**Kick-off: electrostatic rotary bell atomizer for painting robots**

Builders of paint lines want a bell atomizer that they can fit to their own robots, to spray waterborne primer and base coat on car bodies. They use six frequent colours. Rarer ones arrive on one further line, which must be filled while another colour sprays.

**Targets**
- Volume is 100 a year, at a manufacturing cost of 9,000 euros each.
- Mass is 10.2 kg at most, set by the robot.
- To enter door openings, the tool reaches no more than 650 mm from the wrist face, and its spray head is no more than 350 mm across. The spray axis stands at 60 degrees to the wrist axis.
- The bell runs at 15,000 to 70,000 rpm, and sprays 30 to 700 cc/min from paint lines at 10 bar or less.
- The robot turns the tool at up to 540 degrees a second while it sprays, and loads it to 3 g.
- A colour change wastes no more than 5 cc of paint.
- The customer's generator gives 80 kV at up to 350 microamperes through a 9 mm cable. The paint supply is earthed and stays so.
- Air comes at 6 and 10 bar, 2,000 Nl/min in all.

**Wrist**
A spigot of 112 mm, 12 mm high, has eight M5 threads on a 96 mm circle and an 84 mm opening. Every line comes through that opening; nothing may run outside. Other robots have other wrists, and customers won't stock a different atomizer for each.

**Service**
One technician must take the spray head off at the line without undoing hoses one by one. The bell comes off for cleaning every shift.

**Our side**
We are a turning and milling shop. There is no money for moulds, and we have no balancing machine.

# The design

**What the booth and the robot ask**

- Paint leaving a 50 mm bell at 70,000 rpm (7,330 rad/s) takes 0.014 kg/s × 0.025² × 7,330 = 0.064 N m, or 470 W.
- A turning wrist tilts a spinning rotor. With an estimated inertia of 5.1e-5 kg m², the bearings see 5.1e-5 × 7,330 × 9.42 = 3.5 N m.
- With the centre of mass taken as 0.3 m out, 10.1 kg at 3 g puts 10.1 × 29.4 × 0.3 = 89 N m on the wrist.

**Charge and layout**

1. **Charge the air, not the paint.** Waterborne paint conducts, so a live bell would need an isolated supply for every colour. Instead, eight fingers round the head ionize the air, and the paint stays earthed. The fingers splay 30 degrees. Their needles stand on a 301.5 mm circle, about 130 mm from the earthed shroud tip. The rounded fingertips reach 310 mm across.

2. **Fold the tool between colour block and head.** From the wrist come base, colour block, a 60 degree elbow, valve body and turbine. Hoses through the bend would add loose joints, so the elbow is solid acetal, with each passage drilled from both faces to meet inside. Aluminium would weigh almost twice as much (2.70 against 1.41 g/cc) and bring earthed metal close to the charge ring.

3. **Part all lines at one face.** A 120 x 12 mm plate of titanium grade 5 holds 38 push-in fittings. Waterborne paint doesn't attack it, and stainless 316 would weigh 0.40 kg more. With 10 bar on every port it bows an estimated 0.02 mm at most, where its seals are squeezed by 0.38. Their hoses and the cable fill about 1,010 of the opening's 5,540 mm². Face O-rings seal the plate to the colour block, and one M140 x 2 sleeve closes the joint. Three 8 mm pins stand 43 mm out of the plate and carry the head until the sleeve catches. Shut-offs on every line would add cost and length, so the lines are emptied first.

4. **Keep the wrist pattern in one piece.** The adapter alone fits the customer's spigot and screw circle. An M122 x 1.5 nut holds everything else to it, so another robot needs only another adapter. Its deep waist saves 0.07 kg and leaves a 5 mm wall, which the 89 N m load with under 2 MPa.

**Paint without much waste**

5. **Put the colour valves in the tool.** In the robot's arm, 0.4 m of hose with a 4 mm bore would already waste 5 cc. Six colour valves and two purge valves surround a 4 mm gallery in the block. Six more valves sit in the body. Each paint line has its dump valve teed in just before its paint valve, so one circuit fills while the other sprays.

6. **Narrow only the shared way.** It is 4 mm in the block, 3.2 and 3 mm in the elbow, and 4.2 and 4 mm in the body. Block, elbow, body and tubes hold about 0.7 + 0.8 + 1.2 + 0.6 = 3.3 cc. Valve chambers and ports bring the estimate to 3.9 cc. The injector has a 1.8 mm bore for its last 43 mm only; the feed tube before it has 2.8 mm. The thickest paint at 700 cc/min then takes an estimated 7.9 bar.

**A spindle at 70,000 rpm**

7. **Drive by air.** An electric motor would add windings, a power cable and explosion protection to a tool that is already heavy. A 52 mm wheel with 24 blades is cut into the hollow shaft, and two 2.5 mm nozzles drive it. It is rated at 0.09 N m against the 0.064 that the paint takes; air drag on films, wheel and cup comes on top, and has to be worked out. A third nozzle brakes it. Flats on the shaft's tail chop an air stream, so speed is read without electronics in the tool.

8. **Float the shaft on air.** The paint tube passes through the shaft, which makes the journal 25 mm. In ball bearings that is 25 × 70,000 = 1.75 million mm rpm, beyond the million or so that is usual with grease. Two porous carbon bushes, each 28 mm long, and two carbon thrust rings carry it. They bear an estimated 5.8 N m against 3.5. Carbon also survives a touch.

9. **Hold the cup by cone and magnet.** A screwed cup would be slow to change every shift. An 8 degree cone centres it, and a ring magnet pulls it across 0.4 mm with at least an estimated 95 N. At a friction of 0.1 the cone carries 0.1 × 95 × 8.55 / sin 8° = 580 N mm, against 200 at stall. The cup is aluminium 7075-T6: its rim runs at 183 m/s and bears 2,810 × 183² = 94 MPa, against a yield of 500.

10. **Keep the paint tube still.** The holder's 5.4 mm nose stands in the deflector's spinning 7 mm bore with 0.8 mm all round. Tolerances, heat and sag add up to an estimated 0.6 mm at worst, which leaves 0.2.

11. **Shape the spray with 72 holes.** At 0.7 mm they have 28 mm². The ring gap before them has about 150, so the holes meter the air: 850 Nl/min at about 2.5 bar.

**Keeping 80 kV inside**

12. **One unbroken lead, potted at its end.** The supply cable and the ring's lead plug into one brass contact, 46 mm inside the socket's front end and 36 mm deep in the elbow. The lead runs on to a brass hoop potted in the HDPE charge ring. PTFE would weigh 0.59 kg more. Both hold about 20 kV/mm, and HDPE yields at about 25 MPa against 10. It can burn, though, as the acetal round it can, so the buyer must be asked whether his fire rules allow both. No live metal lies at a joint of the body. Each finger has a 100 megohm resistor, which limits one arcing needle to 80 kV / 100 megohm = 0.8 mA. The body's ten screws are PPS. Each is tightened to 830 N, where seals, pressure and 3 g ask 270. Screws and acetal creep, so the force left after long service has to be measured.

**Making 100 a year from stock**

The cost aim and the volume rule out moulds. A moulded elbow would still need its passages drilled and its thread turned.

- *Colour block, elbow and valve body:* acetal, turned and drilled, with the elbow's bend milled. The body's ways to its valves get a wider lead-in. Elbow and block are pocketed or grooved, and the body hollowed, to save mass.
- *Charge ring:* HDPE, turned with a full crown, from which eight bosses are milled. Its groove is treated in low-pressure plasma outside, so that the potting wets it.
- *Turbine cap, housing, bearing carrier, thrust plate and inner shroud:* aluminium 6061-T6, turned and drilled, with the slots of cap and thrust plate milled.
- *Shaft and pull ring:* stainless 420, hardened and ground.
- *Injector foot, feed tube and injector:* stainless 316, brazed into one.
- *Bought:* 14 valve cartridges with one M12 x 1 thread, fittings, carbon bearings, magnet, resistors, O-rings and screws.
- *Balancing:* done outside to ISO 21940 G1, for shaft and cup each.
- *Mass:* with a steel plate, a PTFE ring and a thick adapter the tool would weigh 11.20 kg. Titanium, HDPE and the waist take off 0.40 + 0.59 + 0.07 = 1.06 kg, which leaves 10.14. The hoses and cables inside the tool aren't in that: about 490 mm² of hose wall over 150 mm weighs 0.08 kg, and cable and lead 0.02. With them it comes to 10.24, so if the robot's limit counts them, which the buyer has yet to say, another 0.04 kg must go: 1 mm off the titanium plate, once its bow is worked out again. As these are estimates, the first tool must be weighed, with and without them.

**From the wrist to the cup**

1. Bolt the adapter to the wrist. Trap the nut between spacer and rear support, fit plate, socket and sleeve, and tighten the nut.
2. Screw the valves into block and body. Press the earth rods into the elbow, lay the ring nut behind the body, and join block, elbow and body.
3. Set the head on the plate's pins and tighten the sleeve.
4. Insert restrictor, injector and holder. Build the turbine aside, slide it over the injector and screw it down.
5. Pot hoop and lead in the charge ring, screw in the loaded fingers, feed the lead home and draw the ring on.
6. Add rinse tube, inner shroud, and the cover with its tip. Seat the cup last.

For service, the cup is drawn off forward with an extractor. The whole head leaves at the sleeve. The fingers are no handles: their roots bear about 75 N at the tip, and the head weighs about 77. Whoever lifts it by one may drop it. So a padded cradle must come with every tool, and take the weight under elbow and cover before the sleeve is undone.

**Check against the brief**

| Target | Verdict |
|---|---|
| 100 a year, no moulds | Met: every made piece comes from stock |
| 9,000 euros | Not costed, which must be done before release; stock machining, one valve thread and bought bearings serve it |
| 10.2 kg | To be tested on the scales; estimated 10.14 kg bare, but 10.24 and so missed if the hoses and cables inside it count |
| 650 mm reach | Met: 552 mm, at the highest fingertip |
| 350 mm across | Met: 310 mm |
| 60 degrees | Met |
| 15,000 to 70,000 rpm | To be tested; rim stress has margin, torque only before air drag |
| 30 to 700 cc/min, 10 bar | To be tested; estimated 7.9 bar at most |
| 540 degrees a second, 3 g | To be tested; estimated bearing capacity 5.8 N m against 3.5 |
| 5 cc per change | To be tested; estimated 3.9 cc |
| 80 kV, earthed paint | Paint earthed: met. Insulation to be tested. Earth path of the bell: missed |
| 2,000 Nl/min | To be tested; 700 drive + 850 shaping + 125 bearing = 1,675, to which purge, pilot and sensing air must be added |
| Wrist, and no outside lines | Met; other wrists need only a new adapter |
| Six colours and a further line | Met |
| Head off at one joint | One joint: met, once the lines are emptied. One technician: open until the cradle is designed |
| Bell off every shift | Open until the extractor is designed; no screw holds the bell |

Weak spots that stay open: the creepage paths rely on potting and on a grease not yet chosen, so their lengths must be worked out and proved at 80 kV. The colour block's 1.8 mm ports end 63 mm inside its rim, and need a long, weak drill, to be tried on a first block. Some bearing air leaves through the cup; its effect on the spray must be tested.

Two things must still change before release, and the model that follows doesn't have them yet:

- *Cradle and extractor:* Neither is drawn. The cradle must carry the head's 77 N, and the extractor must overcome the magnet without marking the bell's edge.

- *Bell:* The spinning bell has no earth contact of its own, so how well its charge leaves is still to be tested. It could spark or give a shock, so shaft and bell must get an earth path, to be tested at 70,000 rpm. A brush on the shaft's tail would rub at 0.012 × 7,330 = 88 m/s. Its place, its wear and drag, and where its dust goes have to be worked out.

design.py (build123d, millimetres) builds the pieces and their assembly, and ends with product, the parts list, where each made piece names the folder of its shop programs. Its other words: bodies: what moves as one, the first standing still; joins: how the copies of a body hold; joints: a tree, each at 0 in the pose drawn; stops: copies that meet at the end of a range; cables: drawn only; order: each copy with the way it comes from, and how far; show: about six seconds of the product at work; stands: false if it is held, hung or bolted down; mounted: what a wall, door or bench holds; hosted: borne by the machine named in part_of; part_of: the larger machine; in_place: wound, tied or threaded where it sits; yearly: how many are made in a year; spec: the ratings, loads, sizes and flows of such a product; drives: what moves each axis; tools: tool points with their payload. Part 1 of 3:

FILE: design.py
"""Rotary bell atomizer for a painting robot: external charge, air turbine, six-colour block."""

import math
from typing import NamedTuple

from build123d import *


UP, DOWN = (0, 0, 1), (0, 0, -1)
POINT = math.tan(math.radians(31))  # height of a 118 degree drill point, per mm of radius
DEEPEST = 14  # a jig drill goes this many diameters deep


class Thread(NamedTuple):
    """A thread about a piece's axis, from its free end to a shoulder, with a relief of two pitches."""

    d: float
    pitch: float
    male: bool
    start: float
    shoulder: float

    @property
    def end(self):
        return self.shoulder - math.copysign(2 * self.pitch, self.shoulder - self.start)

    def points(self):
        r = self.d / 2
        relief, lead = (r - 0.75 * self.pitch, 0.7 * self.pitch) if self.male else (r + 0.2, 0.3)
        return [(r, self.start, -lead), (r, self.end), (relief, self.end), (relief, self.shoulder)]

    def listed(self):
        return {"male": self.male, "d": self.d, "pitch": self.pitch, "from": [0, 0, self.start], "to": [0, 0, self.end]}


class Drilled(NamedTuple):
    """A hole. It ends in the drill's "point", or is "flat" or "through"; tap is (diameter, pitch, depth)."""

    at: tuple
    along: tuple
    d: float
    depth: float
    end: str = "point"
    tap: tuple = ()
    ream: bool = False
    sink: float = 0


def polar(r, angle, z=0.0):
    return (r * math.cos(math.radians(angle)), r * math.sin(math.radians(angle)), z)


def spaced(count, first=0):
    return [first + 360 * k / count for k in range(count)]


def tapped(at, along, thread, depth, through=False, spare=3):
    """A tapped hole; a blind one is drilled `spare` pitches deeper than its thread."""
    d, pitch = thread
    return Drilled(at, along, round(d - pitch, 2), depth + (0 if through else spare * pitch), "through" if through else "point", (d, pitch, depth))


def reamed(at, along, d, depth):
    """A dowel's hole; the reamer stops 0.5 short of the drill's cone, and the dowel stops there too."""
    return Drilled(at, along, d, depth + 0.5, ream=True)


def radial(r, angle, z, d, to, **more):
    """A hole toward the axis, from radius r in to radius `to`."""
    return Drilled(polar(r, angle, z), polar(-1, angle), d, r - to, **more)


def section(points):
    """Half a turned piece from (r, z) corners; a third number rounds the corner, or chamfers it if negative."""
    with BuildSketch(Plane.XZ) as sketch:
        Polygon(*[p[:2] for p in points], align=None)
        for r, z, size in (p for p in points if len(p) == 3):
            corner = sketch.vertices().sort_by_distance((r, z, 0))[0]
            fillet(corner, size) if size > 0 else chamfer(corner, -size)
    return sketch.sketch


def cutter(hole):
    """The room that a hole takes."""
    r = hole.d / 2
    mouth = hole.tap[0] / 2 if hole.tap else r
    points = [(0, 0), (hole.sink / 2, 0), (mouth, hole.sink / 2 - mouth)] if hole.sink else [(0, 0), (mouth, 0)]
    if hole.tap:
        points.append((mouth, hole.tap[2]))
    if hole.tap and hole.tap[2] < hole.depth:
        points += [(r, hole.tap[2]), (r, hole.depth)]
    elif not hole.tap:
        points.append((r, hole.depth))
    points.append((0, hole.depth + r * POINT * (hole.end == "point")))
    outline = Face(Wire.make_polygon([polar(x, 50, z) for x, z in points]))
    return Plane(hole.at, z_dir=hole.along) * Solid.revolve(outline, 360, Axis.Z)


def cutters(holes):
    return [cutter(hole) for hole in holes]


# ---------------------------------------------------------------- Axes
BEND = 60  # spindle against the mounting axis
KNEE_Z = 303  # the two axes cross here
HEAD = Pos(0, 0, KNEE_Z) * Rot(0, BEND, 0)  # heights named _S run along the spindle from there
SPINDLE = (math.sin(math.radians(BEND)), 0, math.cos(math.radians(BEND)))
TOP_RPM = 70000

M2_5, M4, M5, M6, M8F, M12F, M16F, M18F = (2.5, 0.45), (4, 0.7), (5, 0.8), (6, 1), (8, 1), (12, 1), (16, 1.5), (18, 1)


# ---------------------------------------------------------------- Lines from the wrist to the head
class Line(NamedTuple):
    """A hose and the drilled passage that continues it, at radius r and an angle about the axis."""

    name: str
    r: float
    angle: float
    tube: int
    fluid: bool = False

    @property
    def bore(self):
        return {8: 5.5, 6: 4, 4: 3}[self.tube]

    def at(self, z):
        return polar(self.r, self.angle, z)


class Valve(NamedTuple):
    """A size of cartridge, with its seat in its own nose. Radii are from the axis of the piece that it is screwed into."""

    name: str
    shoulder: float
    feed: float
    nose: float
    bore: float
    ring: tuple
    seat: float
    port: float

    def floor(self, r):
        """The cone that ends the nose's bore, r from the cartridge's axis and measured from its shoulder."""
        return self.nose - self.shoulder - (self.bore / 2 - r) * POINT

    @property
    def gland(self):
        """Between that cone and the nose, where an O-ring is squeezed by a fifth."""
        return 0.8 * self.ring[1] * math.hypot(1, POINT)


COLOUR_R, FLUID_R, PURGE_R, AIR_R, SHAPING_R, OUTER_R = 13, 22.5, 26, 34.5, 46, 47  # circles of ports
VALVE_L, VALVE_STROKE, VALVE_PILOT = 24, 1.5, 7  # cartridge, and its pilot groove above its shoulder
VALVE_BORES, VALVE_STEP, VALVE_SEALS = (9, 10), 4.3, (2.2, 11.2)  # stepped, so that no O-ring passes the pilot's hole
COLOUR_VALVE = Valve("Colour valve", OUTER_R - VALVE_PILOT, COLOUR_R, 8.5, 4.1, (2, 1), 1.5, 1.8)
PURGE_VALVE = COLOUR_VALVE._replace(name="Purge valve", feed=PURGE_R, nose=21.5)
PAINT_VALVE = Valve("Paint valve", AIR_R - VALVE_PILOT, FLUID_R, 16.5, 7.3, (3.68, 1.78), 2.8, 3)

DRIVES = [Line("drive", AIR_R, angle, 8) for angle in spaced(2, 80)]
BRAKE, BEARING_AIR, CUP_TAP = Line("brake", AIR_R, 140, 6), Line("bearing", AIR_R, 200, 6), Line("cup tap", AIR_R, 220, 4)
MICROPHONE = [Line("microphone in", AIR_R, 340, 6), Line("microphone out", AIR_R, 20, 6)]
TURBINE_LINES = [*DRIVES, BRAKE, BEARING_AIR, CUP_TAP, *MICROPHONE]
SHAPING = [*(Line("shaping", SHAPING_R, angle, 8) for angle in spaced(3, 45)), Line("shaping tap", SHAPING_R, 225, 4)]
EXHAUSTS = [Line("exhaust", AIR_R, angle, 8) for angle in spaced(3, 40)]
VENT = Line("vent", AIR_R, 100, 8)  # lets bearing air out of the hollow shaft, so that less of it blows through the cup
OUTLETS = [*EXHAUSTS, VENT]  # open into the arm, without hoses
EARTH, HIGH_VOLTAGE = Line("earth", AIR_R, 320, 4), Line("high voltage", OUTER_R, 110, 9)
PAINT_1, PAINT_2 = Line("paint 1", FLUID_R, 0, 6, True), Line("paint 2", FLUID_R, 120, 6, True)
DUMP_1, DUMP_2 = Line("dump 1", FLUID_R, PAINT_1.angle + 180, 8, True), Line("dump 2", FLUID_R, PAINT_2.angle + 180, 8, True)
INJECTOR_RINSE, CUP_RINSE = Line("injector rinse", FLUID_R, 240, 6, True), Line("cup rinse", FLUID_R, 60, 6, True)
FLUIDS = [PAINT_1, PAINT_2, DUMP_1, DUMP_2, INJECTOR_RINSE, CUP_RINSE]
PILOTS = [Line(f"{line.name} pilot", AIR_R, line.angle, 4) for line in FLUIDS]
COLOURS = [Line(f"colour {k + 1}", COLOUR_R, angle, 6, True) for k, angle in enumerate(spaced(6, 30))]
SOLVENT, PURGE_AIR = Line("solvent", PURGE_R, 10, 4, True), Line("purge air", PURGE_R, 350, 4)  # scrub the gallery in turn, from its far end
PURGES = [SOLVENT, PURGE_AIR]
BLOCK_PILOTS = [Line(f"{line.name} pilot", OUTER_R, line.angle, 4) for line in [*COLOURS, *PURGES]]
GALLERY = Line("gallery", 0, 0, 6, True)  # up the middle of the colour block; it feeds paint 1
# What stands in the way that the six colours share is lost at each change, so it is narrow: in the block, the elbow's two legs and the body
BLOCK_GALLERY_D, SHARED_FOOT_D, SHARED_HEAD_D, SHARED_BODY_D = 4, 3.2, 3, 4
SHARED_HEAD_LEAD, SHARED_BODY_LEAD = (3.2, 22), (4.2, 36)  # bore and length of the holes that lead their long drills in
PASSING = [*TURBINE_LINES, *SHAPING, *FLUIDS[1:], *PILOTS]  # straight through plate and block
HOSES = [*PASSING, *COLOURS, *PURGES, *BLOCK_PILOTS]

# Face seals: AS568-010 and AS568-007 O-rings, squeezed by a fifth, in pockets that are 2% small and so keep them
PORT_RING, SMALL_RING, PORT_CORD, POCKET_DEPTH = 6.07, 3.68, 1.78, 1.4
POCKET_D = {PORT_RING: 9.45, SMALL_RING: 7.1}
CORD, GROOVE_DEPTH, GROOVE_W = 1.5, 1.2, 2  # the other O-rings
BIG_CORD, BIG_GROOVE_DEPTH, BIG_GROOVE_W = 2, 1.7, 2.8  # round cover and charge ring, squeezed 15% to go on by hand
SEALS = {  # bore and cord
    "Cover seal": (101, BIG_CORD), "Rear ring seal": (105, BIG_CORD), "Front ring seal": (114, BIG_CORD), "Finger seal": (13.5, BIG_CORD), "Socket seal": (13.5, CORD),
    "Foot seal": (5.5, CORD), "Holder seal": (11.5, CORD),
    "Journal seal": (31.5, CORD), "Flange seal": (43, CORD), "Shroud seal": (47.5, CORD), "Tip seal": (66, CORD), "Rinse tube seal": (3.5, 1),
    "Valve fluid seal": (6.5, CORD), "Valve pilot seal": (7.5, CORD), "Small nose seal": COLOUR_VALVE.ring, "Large nose seal": PAINT_VALVE.ring,
}
# Push-in fittings, tightened by a hexagon key through the tube's socket: thread, stud, body and key by tube
FITTING_THREAD, FITTING_STUD, FITTING_D, FITTING_KEY, FITTING_L = {8: M8F, 6: M6, 4: M5}, {8: 5, 6: 5, 4: 4.5}, {8: 14, 6: 10, 4: 8}, {8: 5, 6: 3, 4: 2.5}, 14
DOWEL_D, DOWEL_L, DOWELS = 6, 16, [(46, 60), (46, 300)]  # at both ends of the elbow
GUIDE_D, GUIDE_L, GUIDES = 8, 55, [(50, angle) for angle in (60, 180, 305)]  # carry the head until the sleeve is caught
WASHER_H, TERMINAL_H, TERMINAL_REACH, TERMINAL_L = 1, 0.8, 7.5, 8  # ISO 7089 M5; the leads' terminals
SPRING_D, SPRING_WIRE, SPRING_L, SPRING_FREE, SPRING_WAY = 4, 0.4, 8, 11, 4.3
PIP_R, PIP_L = SPRING_D / 2 - SPRING_WIRE + 0.025, 2.5  # a pip grips the end coils of each spring
ROD_D, ROD_SEAT_D, ROD_SEAT, ROD_WAY = 5.1, 5, 6, 5.5  # the earth rods, whose knurled ends are pressed into the elbow
LEAD_D, LEAD_WAY, LEAD_BEND_R = 8, 8.5, 26  # the charge ring's own lead
PLUG_L, LONG_PLUG_L = 5, 10  # in aluminium, and in acetal
SOCKET_D, SOCKET_WAY, SOCKET_REACH = 16, 16.3, 82  # the high-voltage socket ends this deep in the elbow, far from the earthed plate


def groove(r, floor, z, w=GROOVE_W):
    """The four corners of an O-ring groove at height z, upward."""
    return [(r, z - w / 2), (floor, z - w / 2), (floor, z + w / 2), (r, z + w / 2)]


def pocket(at, along, ring=PORT_RING):
    return Drilled(at, along, POCKET_D[ring], POCKET_DEPTH, "flat")


def dowel_holes(z, along, tight):
    d, depth = (DOWEL_D, DOWEL_L / 2) if tight else (DOWEL_D + 0.1, DOWEL_L / 2 + 0.5)
    return [reamed(polar(r, angle, z), along, d, depth) for r, angle in DOWELS]


def pip(z, way):
    """The three corners of a spring's pip that stands on the face at z, from its root to the axis."""
    return [(PIP_R, z), (PIP_R, z + way * PIP_L, -0.4), (0, z + way * PIP_L)]


def plugged(outside, angle, z, to, length=PLUG_L):
    """A cross drilling that leads a line inward; an M5 plug closes its mouth."""
    return radial(outside, angle, z, 4.2, to, tap=(*M5, length + 1.2))


def valve_bore(valve, outside, angle, z, to):
    """A cartridge's M12 x 1 thread, the bores of its three O-rings, and the port that leads on to radius `to`."""
    return [
        radial(outside, angle, z, 11, valve.shoulder + 13, tap=(*M12F, outside - valve.shoulder - 15)),
        radial(outside, angle, z, VALVE_BORES[1], valve.shoulder + VALVE_STEP, ream=True),
        radial(valve.shoulder + VALVE_STEP, angle, z, VALVE_BORES[0], valve.shoulder, ream=True),
        radial(valve.shoulder, angle, z, valve.bore, valve.nose),
        radial(valve.nose, angle, z, valve.port, to),
    ]


# ---------------------------------------------------------------- Base
BASE_R, HOSE_WAY_R = 65.5, 42
NOTCHES, NOTCH_W, NOTCH_H, NOTCH_DEPTH, NOTCH_CORNER = 4, 5.5, 12, 2.5, 1.6  # for a hook spanner
ADAPTER_TURN, ROBOT_NUT_TURN, SLEEVE_TURN, COUPLING_TURN = -46, -46, -38, -69  # where set screw and notches point

# Robot wrist: a 112 spigot and eight M5 on a 96 circle
WRIST_R, WRIST_DEPTH, WRIST_SCREW_R, WRIST_SCREWS, WRIST_WEB = 56, 12, 48, 8, 8
ADAPTER_H, ADAPTER_SHOULDER, ADAPTER_BORE_R, WAIST_R, SET_SCREW_Z = 41.5, 30.7, 53, 58, 7.5
KEY_D, KEY_L, KEY_R, KEY_SEAT, KEY_ANGLES = 3, 8, 56.5, 5.5, (0, 90, 180, 260)  # four dowels key the spacer, which fits one way only
LONG_KEY, LONG_KEY_D, LONG_KEY_L = (47.7, 112.5), 6, 35  # enters the spacer 13 mm from home, before the nut can catch
ADAPTER_THREAD = Thread(122, 1.5, True, ADAPTER_H, ADAPTER_SHOULDER)
ADAPTER = [
    (WRIST_R, 0, -0.5), (BASE_R, 0, -2), (BASE_R, 13.5), (WAIST_R, 17), (WAIST_R, 24), (BASE_R, 28), (BASE_R, ADAPTER_SHOULDER, -0.8),
    *ADAPTER_THREAD.points()[::-1], (ADAPTER_BORE_R, ADAPTER_H, -0.5), (ADAPTER_BORE_R, WRIST_DEPTH + WRIST_WEB),
    (HOSE_WAY_R, WRIST_DEPTH + WRIST_WEB, -1), (HOSE_WAY_R, WRIST_DEPTH, -1), (WRIST_R, WRIST_DEPTH),
]
ADAPTER_HOLES = [
    *(Drilled(polar(WRIST_SCREW_R, angle, WRIST_DEPTH + WRIST_WEB), DOWN, 5.5, WRIST_WEB, "through") for angle in spaced(WRIST_SCREWS)),
    *(reamed(polar(KEY_R, angle, ADAPTER_H), DOWN, KEY_D, KEY_SEAT) for angle in KEY_ANGLES),
    Drilled(polar(*LONG_KEY, WRIST_DEPTH + WRIST_WEB), DOWN, LONG_KEY_D, WRIST_WEB, "through", ream=True),
    tapped(polar(BASE_R, ADAPTER_TURN, SET_SCREW_Z), polar(-1, ADAPTER_TURN), M5, BASE_R - WRIST_R + 0.5, through=True),
]

ROBOT_NUT_Z, ROBOT_NUT_H, ROBOT_NUT_LIP, LIP_R = 31.5, 18, 4, 56
ROBOT_NUT_THREAD = Thread(122, 1.5, False, 0, ROBOT_NUT_H - ROBOT_NUT_LIP)
ROBOT_NUT = [(BASE_R, 0, -1), (BASE_R, ROBOT_NUT_H, -1), (LIP_R, ROBOT_NUT_H, -0.5), (LIP_R, ROBOT_NUT_THREAD.shoulder), *ROBOT_NUT_THREAD.points()[::-1]]
ROBOT_NUT_NOTCH_Z = ROBOT_NUT_H / 2

SPACER_H, SPACER_PILOT, SPACER_FLANGE, SPACER_FLANGE_R, SPACER_R, SPACER_SCREW_R, SPACER_SCREWS = 19, 7.5, 4, 59.9, 55.7, 47.7, 6
SPACER_Z = ADAPTER_H - SPACER_PILOT
SPACER = [
    (HOSE_WAY_R, 0, -1), (ADAPTER_BORE_R - 0.1, 0, -0.5), (ADAPTER_BORE_R - 0.1, SPACER_PILOT), (SPACER_FLANGE_R, SPACER_PILOT),
    (SPACER_FLANGE_R, SPACER_PILOT + SPACER_FLANGE, -0.3), (SPACER_R, SPACER_PILOT + SPACER_FLANGE), (SPACER_R, SPACER_H, -0.5), (HOSE_WAY_R, SPACER_H, -0.5),
]
SPACER_HOLES = [
    *(Drilled(polar(SPACER_SCREW_R, angle), UP, 5.5, SPACER_H, "through") for angle in spaced(SPACER_SCREWS, 30)),
    *(Drilled(polar(KEY_R, angle, SPACER_PILOT), UP, KEY_D + 0.1, KEY_L - KEY_SEAT + 0.3, "flat") for angle in KEY_ANGLES),
    Drilled(polar(*LONG_KEY), UP, LONG_KEY_D + 0.3, SPACER_H, "through", sink=LONG_KEY_D + 1.3),
]

SUPPORT_Z, SUPPORT_H, SUPPORT_BORE_R, SUPPORT_WEB = 50, 129.5, 57.2, 12
SUPPORT_FLANGE_R, SUPPORT_FLANGE_Z, SUPPORT_ROOM_R = 67.8, 118.5, 61  # the flange that the sleeve pulls on, the room for the hoses
PLATE_Z, PLATE_H, PLATE_R, PLATE_SCREW_Z, PLATE_SCREW_SINK = 168, 12, 60, 6, 0.4
PLATE_SCREW_ANGLES = spaced(3, 75)
SPACER_SEAT, PLATE_SEAT = SPACER_Z + SPACER_H - SUPPORT_Z, PLATE_Z - SUPPORT_Z
SUPPORT = [
    (SPACER_R + 0.1, 0, -0.5), (BASE_R, 0, -1), (BASE_R, SUPPORT_FLANGE_Z), (SUPPORT_FLANGE_R, SUPPORT_FLANGE_Z), (SUPPORT_FLANGE_R, SUPPORT_H, -0.5),
    (PLATE_R + 0.1, SUPPORT_H, -0.5), (PLATE_R + 0.1, PLATE_SEAT), (SUPPORT_BORE_R, PLATE_SEAT), (SUPPORT_BORE_R, PLATE_SEAT - 6),
    (SUPPORT_ROOM_R, PLATE_SEAT - 6), (SUPPORT_ROOM_R, SPACER_SEAT + SUPPORT_WEB),
    (HOSE_WAY_R, SPACER_SEAT + SUPPORT_WEB, -1.5), (HOSE_WAY_R, SPACER_SEAT, -0.5), (SPACER_R + 0.1, SPACER_SEAT),
]
SUPPORT_HOLES = [
    *(tapped(polar(SPACER_SCREW_R, angle, SPACER_SEAT), UP, M5, SUPPORT_WEB, through=True) for angle in spaced(SPACER_SCREWS, 30)),
    *(radial(SUPPORT_FLANGE_R, angle, PLATE_SEAT + PLATE_SCREW_Z, 4.5, PLATE_R - 0.2, end="through", sink=9 + 2 * PLATE_SCREW_SINK) for angle in PLATE_SCREW_ANGLES),
]

PLATE = [(0, 0), (PLATE_R, 0, -0.5), (PLATE_R, PLATE_H, -0.5), (0, PLATE_H)]


def plate_ring(line):
    return SMALL_RING if line.tube == 4 else PORT_RING


PLATE_HOLES = [
    *(Drilled(line.at(0), UP, line.bore, PLATE_H, "through") for line in [*HOSES, *OUTLETS]),
    *(tapped(line.at(0), UP, FITTING_THREAD[line.tube], FITTING_STUD[line.tube] + 1.5, spare=1.8) for line in HOSES),
    *(pocket(line.at(PLATE_H), DOWN, plate_ring(line)) for line in HOSES),
    tapped(EARTH.at(0), UP, M4, 6.5),
    tapped(HIGH_VOLTAGE.at(0), UP, M18F, PLATE_H, through=True),
    *(Drilled(polar(*guide, PLATE_H), DOWN, GUIDE_D, PLATE_H, "through", ream=True) for guide in GUIDES),
    *(tapped(polar(PLATE_R, angle, PLATE_SCREW_Z), polar(-1, angle), M4, 10) for angle in PLATE_SCREW_ANGLES),
]

SLEEVE_Z, SLEEVE_H, SLEEVE_R, FLARE_R, SLEEVE_NOTCH_Z = 105.5, 116, 70.5, 75, 106.5
SLEEVE_SHOULDER = SUPPORT_Z + SUPPORT_FLANGE_Z - SLEEVE_Z
SLEEVE_THREAD = Thread(140, 2, False, SLEEVE_H, SLEEVE_H - 22)
SLEEVE = [
    (BASE_R + 0.3, 0, -0.5), (SLEEVE_R, 0, 2.5), (SLEEVE_R, 85.5, 20), (FLARE_R, 98, 5), (FLARE_R, SLEEVE_H, -1), *SLEEVE_THREAD.points(),
    (SUPPORT_FLANGE_R + 0.2, SLEEVE_THREAD.shoulder, -0.5), (SUPPORT_FLANGE_R + 0.2, SLEEVE_SHOULDER), (BASE_R + 0.3, SLEEVE_SHOULDER),
]

# ---------------------------------------------------------------- Colour block and elbow
BLOCK_Z = PLATE_Z + PLATE_H
BLOCK_H, BLOCK_R, BLOCK_FLANGE_R, BLOCK_FLANGE_Z = 61, 65, 68.7, 49
BLOCK_VALVES = [*((line, COLOUR_VALVE, 15) for line in COLOURS), (SOLVENT, PURGE_VALVE, 11), (PURGE_AIR, PURGE_VALVE, 8)]  # with their heights
BLOCK_WAIST_R, BLOCK_WAISTS = 58, [(26, 6), (41.5, 11)]  # height and width; the rib between them backs the coupling nut's thin spigot
BLOCK = [
    (0, 0), (BLOCK_R, 0, -1), *(corner for z, w in BLOCK_WAISTS for corner in groove(BLOCK_R, BLOCK_WAIST_R, z, w)),
    (BLOCK_R, BLOCK_FLANGE_Z), (BLOCK_FLANGE_R, BLOCK_FLANGE_Z), (BLOCK_FLANGE_R, BLOCK_H, -1), (0, BLOCK_H),
]
BLOCK_HOLES = [
    *(Drilled(line.at(0), UP, line.bore, BLOCK_H, "through") for line in [*PASSING, *OUTLETS]),
    Drilled(GALLERY.at(BLOCK_H), DOWN, BLOCK_GALLERY_D, BLOCK_H - BLOCK_VALVES[-1][2] + 1),
    *(pocket(line.at(BLOCK_H), DOWN) for line in [*PASSING, GALLERY]),
    Drilled(EARTH.at(0), UP, ROD_WAY, BLOCK_H, "through"),
    Drilled(HIGH_VOLTAGE.at(0), UP, SOCKET_WAY, BLOCK_H, "through", sink=SOCKET_WAY + 1.5),
    *(Drilled(polar(*guide), UP, GUIDE_D + 0.3, GUIDE_L - PLATE_H + 1, sink=GUIDE_D + 1.5) for guide in GUIDES),
    *dowel_holes(BLOCK_H, DOWN, tight=True),
    *(hole for (line, valve, z), pilot in zip(BLOCK_VALVES, BLOCK_PILOTS) for hole in [
        Drilled(line.at(0), UP, 3, z),
        Drilled(pilot.at(0), UP, 3, z),
        *valve_bore(valve, BLOCK_R, line.angle, z, BLOCK_GALLERY_D / 2 - 0.5),
    ]),
]

COUPLING_Z, COUPLING_H, COUPLING_SPIGOT, COUPLING_R, COUPLING_TOP_R, COUPLING_NOTCH_Z = 205, 53.8, 17.5, 75.5, 73.5, 31
COUPLING_MALE = Thread(140, 2, True, 0, COUPLING_SPIGOT)  # takes the sleeve
COUPLING_FEMALE = Thread(140, 2, False, COUPLING_H, BLOCK_Z + BLOCK_FLANGE_Z - COUPLING_Z)  # draws the block onto the elbow
COUPLING = [
    (BLOCK_R + 0.3, 0, -0.5), *COUPLING_MALE.points(), (COUPLING_R, COUPLING_SPIGOT, -0.5), (COUPLING_R, 40, 10), (COUPLING_TOP_R, 46.5, 10),
    (COUPLING_TOP_R, COUPLING_H, -0.3), *COUPLING_FEMALE.points(), (BLOCK_R + 0.3, COUPLING_FEMALE.shoulder, -0.3),
]

FOOT_Z = BLOCK_Z + BLOCK_H
ELBOW_R, BEND_R, FOOT_H, BODY_S = 73, 84, 18.5, 50
BEND_TANGENT = BEND_R * math.tan(math.radians(BEND / 2))
BEND_START = KNEE_Z - FOOT_Z - BEND_TANGENT
ELBOW_FACE = Plane(Pos(0, 0, -FOOT_Z) * HEAD * Pos(0, 0, BODY_S))
FOOT_THREAD = Thread(140, 2, True, 0, FOOT_H)
ELBOW_FOOT = [(0, 0), *FOOT_THREAD.points(), (0, FOOT_H)]
BODY_SCREW_R, BODY_SCREWS = 59.8, 10
RING_FEED = Line("ring feed", BODY_SCREW_R, 180 - math.degrees(math.asin(HIGH_VOLTAGE.at(0)[1] / BODY_SCREW_R)), LEAD_D)
BODY_SCREW_ANGLES = spaced(BODY_SCREWS, RING_FEED.angle + 180 / BODY_SCREWS)


def mitre(foot, head):
    """Where a passage from the elbow's foot meets one from its face: its height above the foot, its depth below the face."""
    x, across = foot.at(0)[0], head.at(0)[0]
    s = (x - across * SPINDLE[2]) / SPINDLE[0]
    return KNEE_Z - FOOT_Z - across * SPINDLE[0] + s * SPINDLE[2], BODY_S - s


def on_face(hole):
    """A hole given on the elbow's face, in the elbow's own coordinates."""
    return hole._replace(at=tuple(ELBOW_FACE.from_local_coords(hole.at)), along=tuple(-ELBOW_FACE.z_dir))


def passage(foot, head, least):
    """Two drillings that meet in the bend. Deep ones take a larger drill"""
    rise, depth = mitre(foot, head)
    head_d = max(min(least, 5.5), math.ceil(2 * depth / DEEPEST) / 2)
    foot_d = max(head_d + 0.5, math.ceil(2 * rise / DEEPEST) / 2)
    return [Drilled(foot.at(0), UP, foot_d, rise), on_face(Drilled(head.at(0), DOWN, head_d, depth))]


POCKET_R, POCKET_W = 58, 12.5  # kidney pockets that lighten the elbow: first angle, last angle, depth
FOOT_POCKETS = [(-68, 2, 20), (20, 56, 20), (74, 92, 46), (128, 192, 48), (210, 274, 48)]
FACE_POCKETS = [(angle + 12, angle + 24, 34) for angle in BODY_SCREW_ANGLES[:4]]
FEED_RISE, FEED_DEPTH = mitre(HIGH_VOLTAGE, RING_FEED)
SHARED_RISE, SHARED_DEPTH = mitre(GALLERY, PAINT_1)
EARTH_RISE, EARTH_DEPTH = mitre(EARTH, EARTH)
ROD_POINT_L, ROD_TIP = ROD_D / 2 / SPINDLE[2] * SPINDLE[0], 0.3  # a 60 degree point, whose lower flank lies level over the foot rod's spring
ROD_OVERRUN = ROD_D / 2 / SPINDLE[0]
FOOT_ROD_TOP = EARTH_RISE - ROD_OVERRUN * SPINDLE[2] - SPRING_L


def lead_way(line, inward, along, d, depth):
    """A wide drilling, set toward the inside of the bend, so that the lead rounds the mitre on three diameters."""
    return Drilled(tuple(Vector(line.at(0)) + (inward, 0, 0)), along, d, depth)


ELBOW_HOLES = [
    *(hole for line in [*PASSING, *OUTLETS] for hole in passage(line, line, line.bore)),
    Drilled(GALLERY.at(0), UP, SHARED_FOOT_D, SHARED_RISE),
    on_face(Drilled(PAINT_1.at(0), DOWN, *SHARED_HEAD_LEAD)),
    on_face(Drilled(PAINT_1.at(-SHARED_HEAD_LEAD[1]), DOWN, SHARED_HEAD_D, SHARED_DEPTH - SHARED_HEAD_LEAD[1])),
    Drilled(EARTH.at(0), UP, ROD_WAY, FOOT_ROD_TOP - ROD_SEAT),
    Drilled(EARTH.at(0), UP, ROD_SEAT_D, FOOT_ROD_TOP, "flat"),
    Drilled(EARTH.at(0), UP, SPRING_WAY, EARTH_RISE),
    on_face(Drilled(EARTH.at(0), DOWN, ROD_WAY, EARTH_DEPTH + ROD_OVERRUN - ROD_POINT_L - ROD_SEAT - 2)),
    on_face(Drilled(EARTH.at(0), DOWN, ROD_SEAT_D, EARTH_DEPTH + ROD_OVERRUN - ROD_TIP * ROD_POINT_L / (ROD_D / 2) - (ROD_SEAT_D / 2 - ROD_TIP) * POINT)),
    Drilled(HIGH_VOLTAGE.at(0), UP, SOCKET_WAY, SOCKET_REACH + 0.5, "flat", sink=SOCKET_WAY + 1.5),
    lead_way(HIGH_VOLTAGE, 1.8, UP, 12.5, FEED_RISE - 2),
    on_face(lead_way(RING_FEED, 1, DOWN, 10.5, FEED_DEPTH)),
    *dowel_holes(0, UP, tight=False),
    *map(on_face, dowel_holes(0, DOWN, tight=True)),
    *(on_face(tapped(polar(BODY_SCREW_R, angle), DOWN, M6, 20)) for angle in BODY_SCREW_ANGLES),
]

# The socket is turned into the plate by the hexagon of its gland. Both cables plug into one contact, deep in the elbow.
SOCKET_THREAD = Thread(*M18F, True, PLATE_H - 0.5, 0)
SOCKET_BODY_R, SOCKET_BODY_L, SOCKET_BORES, FUNNEL_R = 10, 40, (HIGH_VOLTAGE.tube + 0.3, LEAD_D + 0.3), 6
SOCKET_L = PLATE_H + BLOCK_H + SOCKET_REACH
SOCKET_SEAL_Z, SOCKET_CONTACT = SOCKET_L - 8, SOCKET_L - 46
CONTACT_D, CONTACT_HEAD, CONTACT_SHANK, CONTACT_SEAT_D, BANANA_D, BANANA_L, BANANA_SLEEVE = 8, 2, 20, 5.9, 4, 10.5, 6
SOCKET = [
    (0, -SOCKET_BODY_L), (SOCKET_BODY_R, -SOCKET_BODY_L, -0.5), (SOCKET_BODY_R, 0), *SOCKET_THREAD.points()[::-1], (SOCKET_D / 2, SOCKET_THREAD.start),
    *groove(SOCKET_D / 2, SOCKET_WAY / 2 - GROOVE_DEPTH, SOCKET_SEAL_Z), (SOCKET_D / 2, SOCKET_L, -1), (FUNNEL_R, SOCKET_L), (0, SOCKET_L - FUNNEL_R * math.sqrt(3)),
]
GLAND_HOLE = tapped((0, 0, -SOCKET_BODY_L), UP, M16F, 10.5)
SOCKET_HOLES = [
    GLAND_HOLE,
    Drilled((0, 0, GLAND_HOLE.depth - SOCKET_BODY_L), UP, SOCKET_BORES[0], SOCKET_BODY_L - GLAND_HOLE.depth + SOCKET_CONTACT - CONTACT_SHANK),
    Drilled((0, 0, SOCKET_L), DOWN, SOCKET_BORES[1], SOCKET_L - SOCKET_CONTACT, "flat"),
    Drilled((0, 0, SOCKET_CONTACT), DOWN, CONTACT_SEAT_D, CONTACT_SHANK, "through"),
]
KNURL_D = CONTACT_SEAT_D + 0.1
CONTACT = [
    (BANANA_D / 2, -CONTACT_SHANK, -0.3), (KNURL_D / 2, -CONTACT_SHANK, -0.4), (KNURL_D / 2, 0), (CONTACT_D / 2, 0), (CONTACT_D / 2, CONTACT_HEAD, -0.2),
    (BANANA_D / 2, CONTACT_HEAD, -0.5),
]

# ---------------------------------------------------------------- Valve body and injector
BODY_L, BODY_R, BODY_PILOT_R, BODY_NECK, BODY_FLANGE = 129, 52, 54, 5.5, 10
BODY_THREAD = Thread(108, 2, True, 72, 56)  # takes the cover
RING_SEAL_Z, COVER_SEAL_Z, BODY_NECK_R, BODY_FLANGE_R, BODY_HOLLOW_R, BODY_HOLLOW_L = 23, 122, 65.5, 68, 15.5, 74
RING_BORE_R, COVER_BORE_R, BODY_WASHER_H = BODY_PILOT_R + 0.2, BODY_R + 0.2, 1.6
VALVE_Z = {PAINT_1: 91, PAINT_2: 91, INJECTOR_RINSE: 91, DUMP_1: 84, DUMP_2: 79, CUP_RINSE: 110}
BODY_GALLERY_D, BODY_WAY_D, BODY_LEAD_D, BODY_LEAD_L = 4, 5, 5.5, 65
PORT_TO = {DUMP_1: -FLUID_R, DUMP_2: -FLUID_R, CUP_RINSE: 6}  # a dump valve's port is teed into its paint line, across the axis
CAVITIES = dict.fromkeys([DUMP_1, DUMP_2], PAINT_VALVE._replace(port=3.5))  # those two long ports take a stiffer drill
HOLDER_BORE_Z, HOLDER_R, HOLDER_FLANGE_R, HOLDER_FLANGE = 95, 7, 11, 3
TURBINE_SCREW_ANGLES, CAP_SCREW_ANGLES, INSERT_D, INSERT_L = spaced(3), spaced(3, 40), 5, 10
TURBINE_PINS, TURBINE_PIN_D, TURBINE_PIN_L = [(AIR_R, 60), (38, 180)], 4, 14
BACK_RINSE = Line("back rinse", AIR_R, 300, 4, True)  # a branch of the cup rinse, to the outside of the cup
RINSE_TUBE_D, RINSE_TUBE_BORE, RINSE_TUBE_SEAT, RINSE_SOCKET_D, RINSE_TUBE_WAY = 5, 2, 7, 5.1, 5.5
FINGERS, SPLAY, RING_TURN, RING_NUT_TURN = 8, 30, 28, 15
RING_PIN_R, RING_PIN_TURN, RING_PIN_D, RING_PIN_L = 59.3, 1.5 * 360 / FINGERS, 4, 30  # between two fingers; it keys the ring before the nut can catch
PIN_END_R, PIN_COLLAR_R, PIN_COLLAR_TOP = RING_PIN_D / 2 + 0.025, 4, BODY_FLANGE + 8  # slim where the walls are narrow; its collar seats on the flange
RING_PIN = [
    (0, 0), (PIN_END_R, 0, -0.5), (PIN_END_R, BODY_FLANGE), (PIN_COLLAR_R, BODY_FLANGE, -0.3), (PIN_COLLAR_R, PIN_COLLAR_TOP, -0.3), (PIN_END_R, PIN_COLLAR_TOP),
    (PIN_END_R, RING_PIN_L, -1), (0, RING_PIN_L),
]
BODY = [
    (BODY_HOLLOW_R, 0, -0.5), (BODY_NECK_R, 0, -0.3), (BODY_NECK_R, BODY_NECK), (BODY_FLANGE_R, BODY_NECK), (BODY_FLANGE_R, BODY_FLANGE), (BODY_PILOT_R, BODY_FLANGE),
    *groove(BODY_PILOT_R, RING_BORE_R - BIG_GROOVE_DEPTH, RING_SEAL_Z, BIG_GROOVE_W),
    (BODY_PILOT_R, BODY_THREAD.shoulder, -0.5), *BODY_THREAD.points()[::-1], (BODY_R, BODY_THREAD.start),
    *groove(BODY_R, COVER_BORE_R - BIG_GROOVE_DEPTH, COVER_SEAL_Z, BIG_GROOVE_W), (BODY_R, BODY_L, -1),
    (HOLDER_FLANGE_R + 0.1, BODY_L), (HOLDER_FLANGE_R + 0.1, BODY_L - HOLDER_FLANGE), (HOLDER_R, BODY_L - HOLDER_FLANGE, -0.8), (HOLDER_R, HOLDER_BORE_Z), (0, HOLDER_BORE_Z),
    (0, BODY_HOLLOW_L), (BODY_HOLLOW_R, BODY_HOLLOW_L),
]

FOOT_ROD_L = BLOCK_H - SPRING_L + FOOT_ROD_TOP
FOOT_ROD = [*pip(0, -1)[::-1], (ROD_D / 2, 0, -0.3), (ROD_D / 2, FOOT_ROD_L, -0.3), *pip(FOOT_ROD_L, 1)]
HEAD_ROD_L = ROD_OVERRUN + EARTH_DEPTH + BODY_L - SPRING_L
HEAD_ROD_TIP = ROD_TIP * ROD_POINT_L / (ROD_D / 2)
HEAD_ROD = [(0, HEAD_ROD_TIP), (ROD_TIP, HEAD_ROD_TIP), (ROD_D / 2, ROD_POINT_L), (ROD_D / 2, HEAD_ROD_L, -0.3), *pip(HEAD_ROD_L, 1)]


def stepped(line, depth):
    """A long way to a valve: a wider hole leads the last drill in"""
    d, (lead_d, lead_l) = (SHARED_BODY_D, SHARED_BODY_LEAD) if line == PAINT_1 else (BODY_WAY_D, (BODY_LEAD_D, BODY_LEAD_L))
    return [Drilled(line.at(0), UP, lead_d, lead_l), Drilled(line.at(lead_l), UP, d, depth - lead_l)]


BODY_HOLES = [
    *(Drilled(line.at(0), UP, 5.5 if line.tube == 8 else BODY_WAY_D, BODY_L, "through") for line in [*TURBINE_LINES, *SHAPING, *OUTLETS]),
    Drilled(EARTH.at(0), UP, ROD_WAY, BODY_L, "through"),
    *(pocket(line.at(0), UP) for line in [*PASSING, PAINT_1]),
    *(pocket(line.at(BODY_L), DOWN) for line in TURBINE_LINES),
    *(hole for line, pilot in zip(FLUIDS, PILOTS) for hole in [
        *stepped(line, VALVE_Z[line]),
        *stepped(pilot, VALVE_Z[line]),
        *valve_bore(CAVITIES.get(line, PAINT_VALVE), BODY_R, line.angle, VALVE_Z[line], PORT_TO.get(line, 1)),
    ]),
    Drilled((0, 0, HOLDER_BORE_Z), DOWN, BODY_GALLERY_D, HOLDER_BORE_Z - VALVE_Z[PAINT_1] + 1),
    plugged(BODY_R, BACK_RINSE.angle, VALVE_Z[CUP_RINSE], HOLDER_R - 1, LONG_PLUG_L),
    Drilled(BACK_RINSE.at(BODY_L), DOWN, BACK_RINSE.bore, BODY_L - VALVE_Z[CUP_RINSE]),
    Drilled(BACK_RINSE.at(BODY_L), DOWN, RINSE_SOCKET_D, RINSE_TUBE_SEAT, "flat", sink=RINSE_SOCKET_D + 1),
    Drilled(RING_FEED.at(0), UP, LEAD_WAY, BODY_FLANGE, "through"),
    *(Drilled(polar(BODY_SCREW_R, angle), UP, 6.6, BODY_FLANGE, "through") for angle in BODY_SCREW_ANGLES),
    Drilled(polar(RING_PIN_R, RING_TURN + RING_PIN_TURN), UP, RING_PIN_D, BODY_FLANGE, "through", ream=True),
    *dowel_holes(0, UP, tight=False),
    *(Drilled(polar(AIR_R, angle, BODY_L), DOWN, INSERT_D, INSERT_L, "flat") for angle in TURBINE_SCREW_ANGLES),
    *(Drilled(polar(AIR_R, angle, BODY_L), DOWN, 4.5, INSERT_L + 4) for angle in TURBINE_SCREW_ANGLES),
    *(reamed(polar(*pin, BODY_L), DOWN, TURBINE_PIN_D + 0.1, TURBINE_PIN_L / 2 + 0.5) for pin in TURBINE_PINS),
]

RESTRICTOR_H, ORIFICE_D, SEAL_POCKET_R = 5, 1.4, POCKET_D[SMALL_RING] / 2
RESTRICTOR_S = BODY_S + HOLDER_BORE_Z
RESTRICTOR = [
    (SEAL_POCKET_R, 0), (HOLDER_R - 0.1, 0, -0.5), (HOLDER_R - 0.1, RESTRICTOR_H, -0.5), (SEAL_POCKET_R, RESTRICTOR_H), (SEAL_POCKET_R, RESTRICTOR_H - POCKET_DEPTH),
    (ORIFICE_D / 2, RESTRICTOR_H - POCKET_DEPTH), (ORIFICE_D / 2, POCKET_DEPTH), (SEAL_POCKET_R, POCKET_DEPTH),
]

# Foot, feed tube and injector are brazed into one. Only the last stretch is narrow: 700 cc/min of thick paint takes 7.9 bar.
INJECTOR_FOOT_FLANGE, INJECTOR_FOOT_L, FOOT_SEAL_Z, HOLDER_WAY_R, SOLDER_GAP = 2, 7.5, 5, 4, 0.05
FEED_TUBE_D, FEED_TUBE_BORE, FEED_TUBE_L = 4, 2.8, 90
INJECTOR_D, INJECTOR_BORE, INJECTOR_L, INJECTOR_SEAT = 3, 1.8, 43, 6
INJECTOR_FOOT_S = RESTRICTOR_S + RESTRICTOR_H
HOLDER_S = INJECTOR_FOOT_S + INJECTOR_FOOT_FLANGE
INJECTOR_S = HOLDER_S + FEED_TUBE_L - INJECTOR_SEAT
FEED_TUBE_SEAT_D, INJECTOR_SEAT_D = FEED_TUBE_D + SOLDER_GAP, INJECTOR_D + SOLDER_GAP
INJECTOR_FOOT = [
    (FEED_TUBE_BORE / 2, 0), (HOLDER_R - 0.1, 0, -0.3), (HOLDER_R - 0.1, INJECTOR_FOOT_FLANGE), (HOLDER_WAY_R - 0.05, INJECTOR_FOOT_FLANGE),
    *groove(HOLDER_WAY_R - 0.05, HOLDER_WAY_R - GROOVE_DEPTH, FOOT_SEAL_Z), (HOLDER_WAY_R - 0.05, INJECTOR_FOOT_L, -0.4),
    (FEED_TUBE_SEAT_D / 2, INJECTOR_FOOT_L), (FEED_TUBE_SEAT_D / 2, INJECTOR_FOOT_FLANGE), (FEED_TUBE_BORE / 2, INJECTOR_FOOT_FLANGE),
]
FEED_TUBE = [
    (FEED_TUBE_BORE / 2, 0), (FEED_TUBE_D / 2, 0, -0.2), (FEED_TUBE_D / 2, FEED_TUBE_L), (INJECTOR_SEAT_D / 2, FEED_TUBE_L),
    (INJECTOR_SEAT_D / 2, FEED_TUBE_L - INJECTOR_SEAT), (FEED_TUBE_BORE / 2, FEED_TUBE_L - INJECTOR_SEAT),
]
INJECTOR = [(INJECTOR_BORE / 2, 0), (INJECTOR_D / 2, 0), (INJECTOR_D / 2, INJECTOR_L, -0.3), (INJECTOR_BORE / 2, INJECTOR_L)]

# Rinse runs between holder and injector; the holder's nose carries it past the deflector's weir, slim enough to stay clear of that spinning bore
HOLDER_L, HOLDER_WAY_L, HOLDER_STEM_R, HOLDER_STEM_L, HOLDER_NOSE_R, RINSE_GROOVE_R, RINSE_NOZZLE_R = 127, 92, 6, 107, 2.7, 5.5, 1.9
HOLDER_SPIGOT = BODY_S + BODY_L - HOLDER_FLANGE - HOLDER_S
RINSE_Z = BODY_S + VALVE_Z[CUP_RINSE] - HOLDER_S
HOLDER_SEALS = (RINSE_Z - 5, RINSE_Z + 5)
HOLDER = [
    (HOLDER_WAY_R, 0, -0.5), (HOLDER_R - 0.05, 0, -0.5), *groove(HOLDER_R - 0.05, HOLDER_R - GROOVE_DEPTH, HOLDER_SEALS[0]), *groove(HOLDER_R - 0.05, RINSE_GROOVE_R, RINSE_Z, 4),
    *groove(HOLDER_R - 0.05, HOLDER_R - GROOVE_DEPTH, HOLDER_SEALS[1]), (HOLDER_R - 0.05, HOLDER_SPIGOT), (HOLDER_FLANGE_R, HOLDER_SPIGOT),
    (HOLDER_FLANGE_R, HOLDER_SPIGOT + HOLDER_FLANGE, -0.3), (HOLDER_STEM_R, HOLDER_SPIGOT + HOLDER_FLANGE), (HOLDER_STEM_R, HOLDER_STEM_L), (HOLDER_NOSE_R, HOLDER_STEM_L + 3),
    (HOLDER_NOSE_R, HOLDER_L, -0.3), (RINSE_NOZZLE_R, HOLDER_L), (RINSE_NOZZLE_R, HOLDER_WAY_L + (HOLDER_WAY_R - RINSE_NOZZLE_R) * POINT), (HOLDER_WAY_R, HOLDER_WAY_L),
]

HOLDER_HOLES = [radial(RINSE_GROOVE_R, angle, RINSE_Z, 2.5, 3, end="through") for angle in spaced(2)]

# ---------------------------------------------------------------- Charge ring and fingers
FINGER_R, FINGER_S = 75, 114  # a finger's axis crosses the ring's face here
BOSS_R, BOSS_H, BOSS_TAPER, BOSS_BLEND, RING_EDGE, RING_BACK_R, RING_MOUTH_R = 11.5, 18, 10, 8, 16, 72.5, 60.2
RING_S = BODY_S + BODY_FLANGE
RING_THREAD = Thread(138, 1.5, True, 0, 10)
RING_POCKET_R, RING_POCKET_Z = 65.7, 8.5  # the room for the body's screws
RING_MOUTH_Z, RING_NECK_R, RING_STEP_Z, RING_SEAL_R, RING_LEAD_Z = 49.5, 57.2, 54.7, 58.7, 59.5  # stepped round the cover, 8 mm clear of the resistors
SIN, COS = math.sin(math.radians(SPLAY)), math.cos(math.radians(SPLAY))


def by_finger(out, along):
    """(r, z) in the ring of a point `out` from a finger's axis and `along` it from the face."""
    return FINGER_R + out * COS + along * SIN, FINGER_S - RING_S - out * SIN + along * COS


def boss_radius(along):
    return BOSS_R + (BOSS_H - along) * math.tan(math.radians(BOSS_TAPER))


def on_cone(r, along):
    """The point at radius r of the cone that lies square to the fingers, `along` from the face."""
    return by_finger((r - FINGER_R - along * SIN) / COS, along)


FINGER_SEATS = [Rot(0, 0, angle) * Pos(FINGER_R, 0, FINGER_S - RING_S) * Rot(0, SPLAY, 0) for angle in spaced(FINGERS)]
RING_BLANK = [  # as turned, before the bosses are milled out of its crown
    (RING_POCKET_R, 0, -0.3), *RING_THREAD.points(), (RING_BACK_R, RING_THREAD.shoulder, -0.3),
    (*by_finger(RING_EDGE, (RING_BACK_R - FINGER_R - RING_EDGE * COS) / SIN), 20), by_finger(RING_EDGE, BOSS_H + 1), by_finger(-BOSS_R - 1.5, BOSS_H + 1),
    on_cone(RING_MOUTH_R, 3), (RING_MOUTH_R, RING_LEAD_Z + 4), (RING_SEAL_R, RING_LEAD_Z), (RING_SEAL_R, RING_STEP_Z), (RING_NECK_R, RING_STEP_Z, -0.3), (RING_NECK_R, RING_MOUTH_Z),
    (RING_BORE_R, RING_MOUTH_Z, -0.5), (RING_BORE_R, RING_POCKET_Z + 1.7), (RING_BORE_R + 0.45, RING_POCKET_Z), (RING_POCKET_R, RING_POCKET_Z),
]
RING_CONE = [(40, -1), (105, -1), on_cone(105, 0), on_cone(40, 0)]

# The conductor is a hoop of wire at the bottom of a deep groove, potted together with the end of its lead.
# The groove is treated in plasma, so that the resin wets it; the resin also lines the eight splayed holes of the springs, which lock it in.
HOOP_D, HOOP_ARC, POTTING_W, LINING_D, LEAD_SEAT = 3, 321, 8.3, 7, 16.5
HOOP_R, POTTING_R, HOOP_START = RING_POCKET_R - HOOP_D / 2, RING_POCKET_R - POTTING_W / 2, RING_PIN_TURN + (360 - HOOP_ARC) / 2
HOOP_ALONG = (HOOP_R - FINGER_R) / SIN  # it crosses the axis of every finger
HOOP_Z = by_finger(0, HOOP_ALONG)[1]
POTTING_DEPTH, LEAD_TURN = HOOP_Z + HOOP_D / 2 - RING_POCKET_Z, RING_FEED.angle - RING_TURN
LEAD_TAG = Rot(0, 0, LEAD_TURN) * Pos(RING_FEED.r, 0, HOOP_Z - HOOP_D / 2) * Rot(180, 0, 0)
RING_HOLES = [
    Drilled(polar(RING_FEED.r, LEAD_TURN, RING_POCKET_Z), UP, LEAD_WAY, LEAD_SEAT, "flat"),
    Drilled(polar(RING_PIN_R, RING_PIN_TURN, RING_POCKET_Z), UP, RING_PIN_D + 0.3, RING_PIN_L - BODY_FLANGE - RING_POCKET_Z + 1, "flat"),
]
RESISTOR_WAY, RESISTOR_FLOOR, FINGER_SEAL_D, FINGER_SEAL_DEPTH, FINGER_STUB = 9.5, 14, 17, 4, 20
FINGER_THREAD = Thread(*M16F, True, -FINGER_STUB, 0)  # its relief holds an O-ring, which seals and locks it
SPRING_HOLE = Drilled((0, 0, -RESISTOR_FLOOR), DOWN, LINING_D, 0.5 - HOOP_ALONG - RESISTOR_FLOOR)
BOSS_HOLES = [
    tapped((0, 0, BOSS_H), DOWN, M16F, FINGER_STUB + 3.3, spare=1.6)._replace(end="flat"),
    Drilled((0, 0, BOSS_H), DOWN, FINGER_SEAL_D, FINGER_SEAL_DEPTH, "flat", sink=FINGER_SEAL_D + 0.8),
    Drilled((0, 0, BOSS_H), DOWN, RESISTOR_WAY, BOSS_H + RESISTOR_FLOOR, "flat"),
    SPRING_HOLE,
]

RING_NUT_S, RING_NUT_H, RING_NUT_R, PIN_HOLE_Z, PIN_HOLES, PIN_HOLE_D, PIN_HOLE_DEPTH = BODY_S + 0.3, 19, 73.2, 12.7, 6, 5, 2
RING_NUT_THREAD = Thread(RING_THREAD.d, RING_THREAD.pitch, False, RING_NUT_H, BODY_S + BODY_NECK - RING_NUT_S)
RING_NUT = [(BODY_NECK_R + 0.3, 0, -0.3), (RING_NUT_R, 0, -0.5), (RING_NUT_R, RING_NUT_H, 1.5), *RING_NUT_THREAD.points(), (BODY_NECK_R + 0.3, RING_NUT_THREAD.shoulder)]
RING_NUT_HOLES = [radial(RING_NUT_R, angle, PIN_HOLE_Z, PIN_HOLE_D, RING_NUT_R - PIN_HOLE_DEPTH, end="flat") for angle in spaced(PIN_HOLES)]

FINGER_L, FINGER_ROD_R, COLLAR_L, NEEDLE_HOLE_D = 133, 8.25, 30, 1.5  # the collar parts from its boss on a flush joint
RESISTOR_D, RESISTOR_L, FINGER_BORE = 9, 152, 10.5
NEEDLE_HEAD_D, NEEDLE_R, NEEDLE_SEAT = 10, 0.7, 126  # its head seats in the cone that ends the finger's bore
RESISTOR_Z = HOOP_ALONG + HOOP_D / 2 + SPRING_L - BOSS_H
NEEDLE_Z = RESISTOR_Z + RESISTOR_L
FINGER = [
    (0, FINGER_THREAD.start), *FINGER_THREAD.points(), (BOSS_R, 0), (BOSS_R, COLLAR_L, 2), (FINGER_ROD_R, COLLAR_L + 2),
    (FINGER_ROD_R, FINGER_L - 13, 20), (7, FINGER_L, 6), (0, FINGER_L),
]
FINGER_HOLES = [
    Drilled((0, 0, FINGER_THREAD.start), UP, FINGER_BORE, NEEDLE_SEAT - FINGER_THREAD.start),
    Drilled((0, 0, FINGER_L), DOWN, NEEDLE_HOLE_D, FINGER_L - NEEDLE_SEAT, "through"),
]
NEEDLE_SHOULDER = NEEDLE_SEAT - NEEDLE_Z + (FINGER_BORE - NEEDLE_HEAD_D) / 2 * POINT
NEEDLE = [
    (0, 0), (NEEDLE_HEAD_D / 2, 0), (NEEDLE_HEAD_D / 2, NEEDLE_SHOULDER), (NEEDLE_R, NEEDLE_SHOULDER + (NEEDLE_HEAD_D / 2 - NEEDLE_R) * POINT), (NEEDLE_R, FINGER_L - NEEDLE_Z - 1),
    (0.1, FINGER_L - NEEDLE_Z + 0.5), (0, FINGER_L - NEEDLE_Z + 0.5),
]

# ---------------------------------------------------------------- Air turbine
TURBINE_S = BODY_S + BODY_L
TURBINE_R, STACK_R, CAP_FLOOR, THRUST_H, WHEEL_ROOM, BEARING_FLANGE = 42, 30, 9, 6, 7, 10
CAP_H = CAP_FLOOR + THRUST_H + WHEEL_ROOM + BEARING_FLANGE
THRUST_S = TURBINE_S + CAP_FLOOR
WHEEL_S = THRUST_S + THRUST_H + WHEEL_ROOM / 2
BEARING_S = WHEEL_S + WHEEL_ROOM / 2
HOUSING_S = TURBINE_S + CAP_H
JOURNAL_R, TAIL_R, FILM, WHEEL_R, BLADE_ROOT_R, BLADES = 12.5, 12, 0.015, 26, 22.5, 24
BLADE_R = (WHEEL_R + BLADE_ROOT_R) / 2
FEED_R, FEEDS, FEED_D, EXHAUST_R, EXHAUST_W = 18, 4, 1.5, 24.75, 4.5
# The shaft floats on porous carbon, which feeds the whole film and survives a touch: two bushes and two thrust rings, bonded in on a mandrel.
# At 6 bar they bear about 5.8 N m; a wrist that turns 540 degrees a second asks 3.5 at top speed.
BUSH_R, BUSH_L, BUSH_HEIGHTS, BOND_GAP, BOND_LAND, CARBON_RECESS = 14.5, 28, (3.5, 37), 0.03, 3, 0.5
PAD_BORE_R, PAD_R, PAD_H, PAD_PROUD = 13.5, 21, 3, 0.1
PAD_BOND = 0.1  # epoxy under a thrust ring's two lands: the mandrel's ground step sets how far it stands proud, not its turned seat
PAD_SUNK = PAD_H - PAD_PROUD
PAD_SEAT = PAD_SUNK + PAD_BOND

CAP_LOW, CAP_HIGH = CAP_FLOOR / 2, CAP_H - BEARING_FLANGE / 2
CAP_CROSSINGS = [*((line, CAP_HIGH, STACK_R - 1) for line in [*DRIVES, BRAKE]), (BEARING_AIR, CAP_LOW, FEED_R - 1), *((line, CAP_LOW, TAIL_R - 0.5) for line in MICROPHONE)]
TAIL_ROOM_R, CAP_LIP_R, CAP_LIP = TAIL_R + 0.6, 7, 1.5  # the lip holds the injector holder down
CAP = [
    (CAP_LIP_R, 0), (TURBINE_R, 0, -0.5), (TURBINE_R, CAP_H, -0.3), (STACK_R, CAP_H, -0.4), (STACK_R, CAP_FLOOR),
    (TAIL_ROOM_R, CAP_FLOOR), (TAIL_ROOM_R, CAP_LIP), (CAP_LIP_R, CAP_LIP),
]
THRUST_PIN, THRUST_PIN_SEAT = (EXHAUST_R, 322), 3
# The thrust plate lies flat on the cap's floor, with no pressure behind it: one sealed port feeds the recess of its carbon ring
THRUST_PORT, THRUST_PORT_D = (FEED_R, BEARING_AIR.angle), 2.5
CAP_SLOT_W, CAP_SLOT_DEPTH = 8, 5  # in the rear face
CAP_SLOTS = [*((line, EXHAUST_R) for line in EXHAUSTS), (VENT, CAP_LIP_R)]  # the vent's slot opens under the hollow shaft
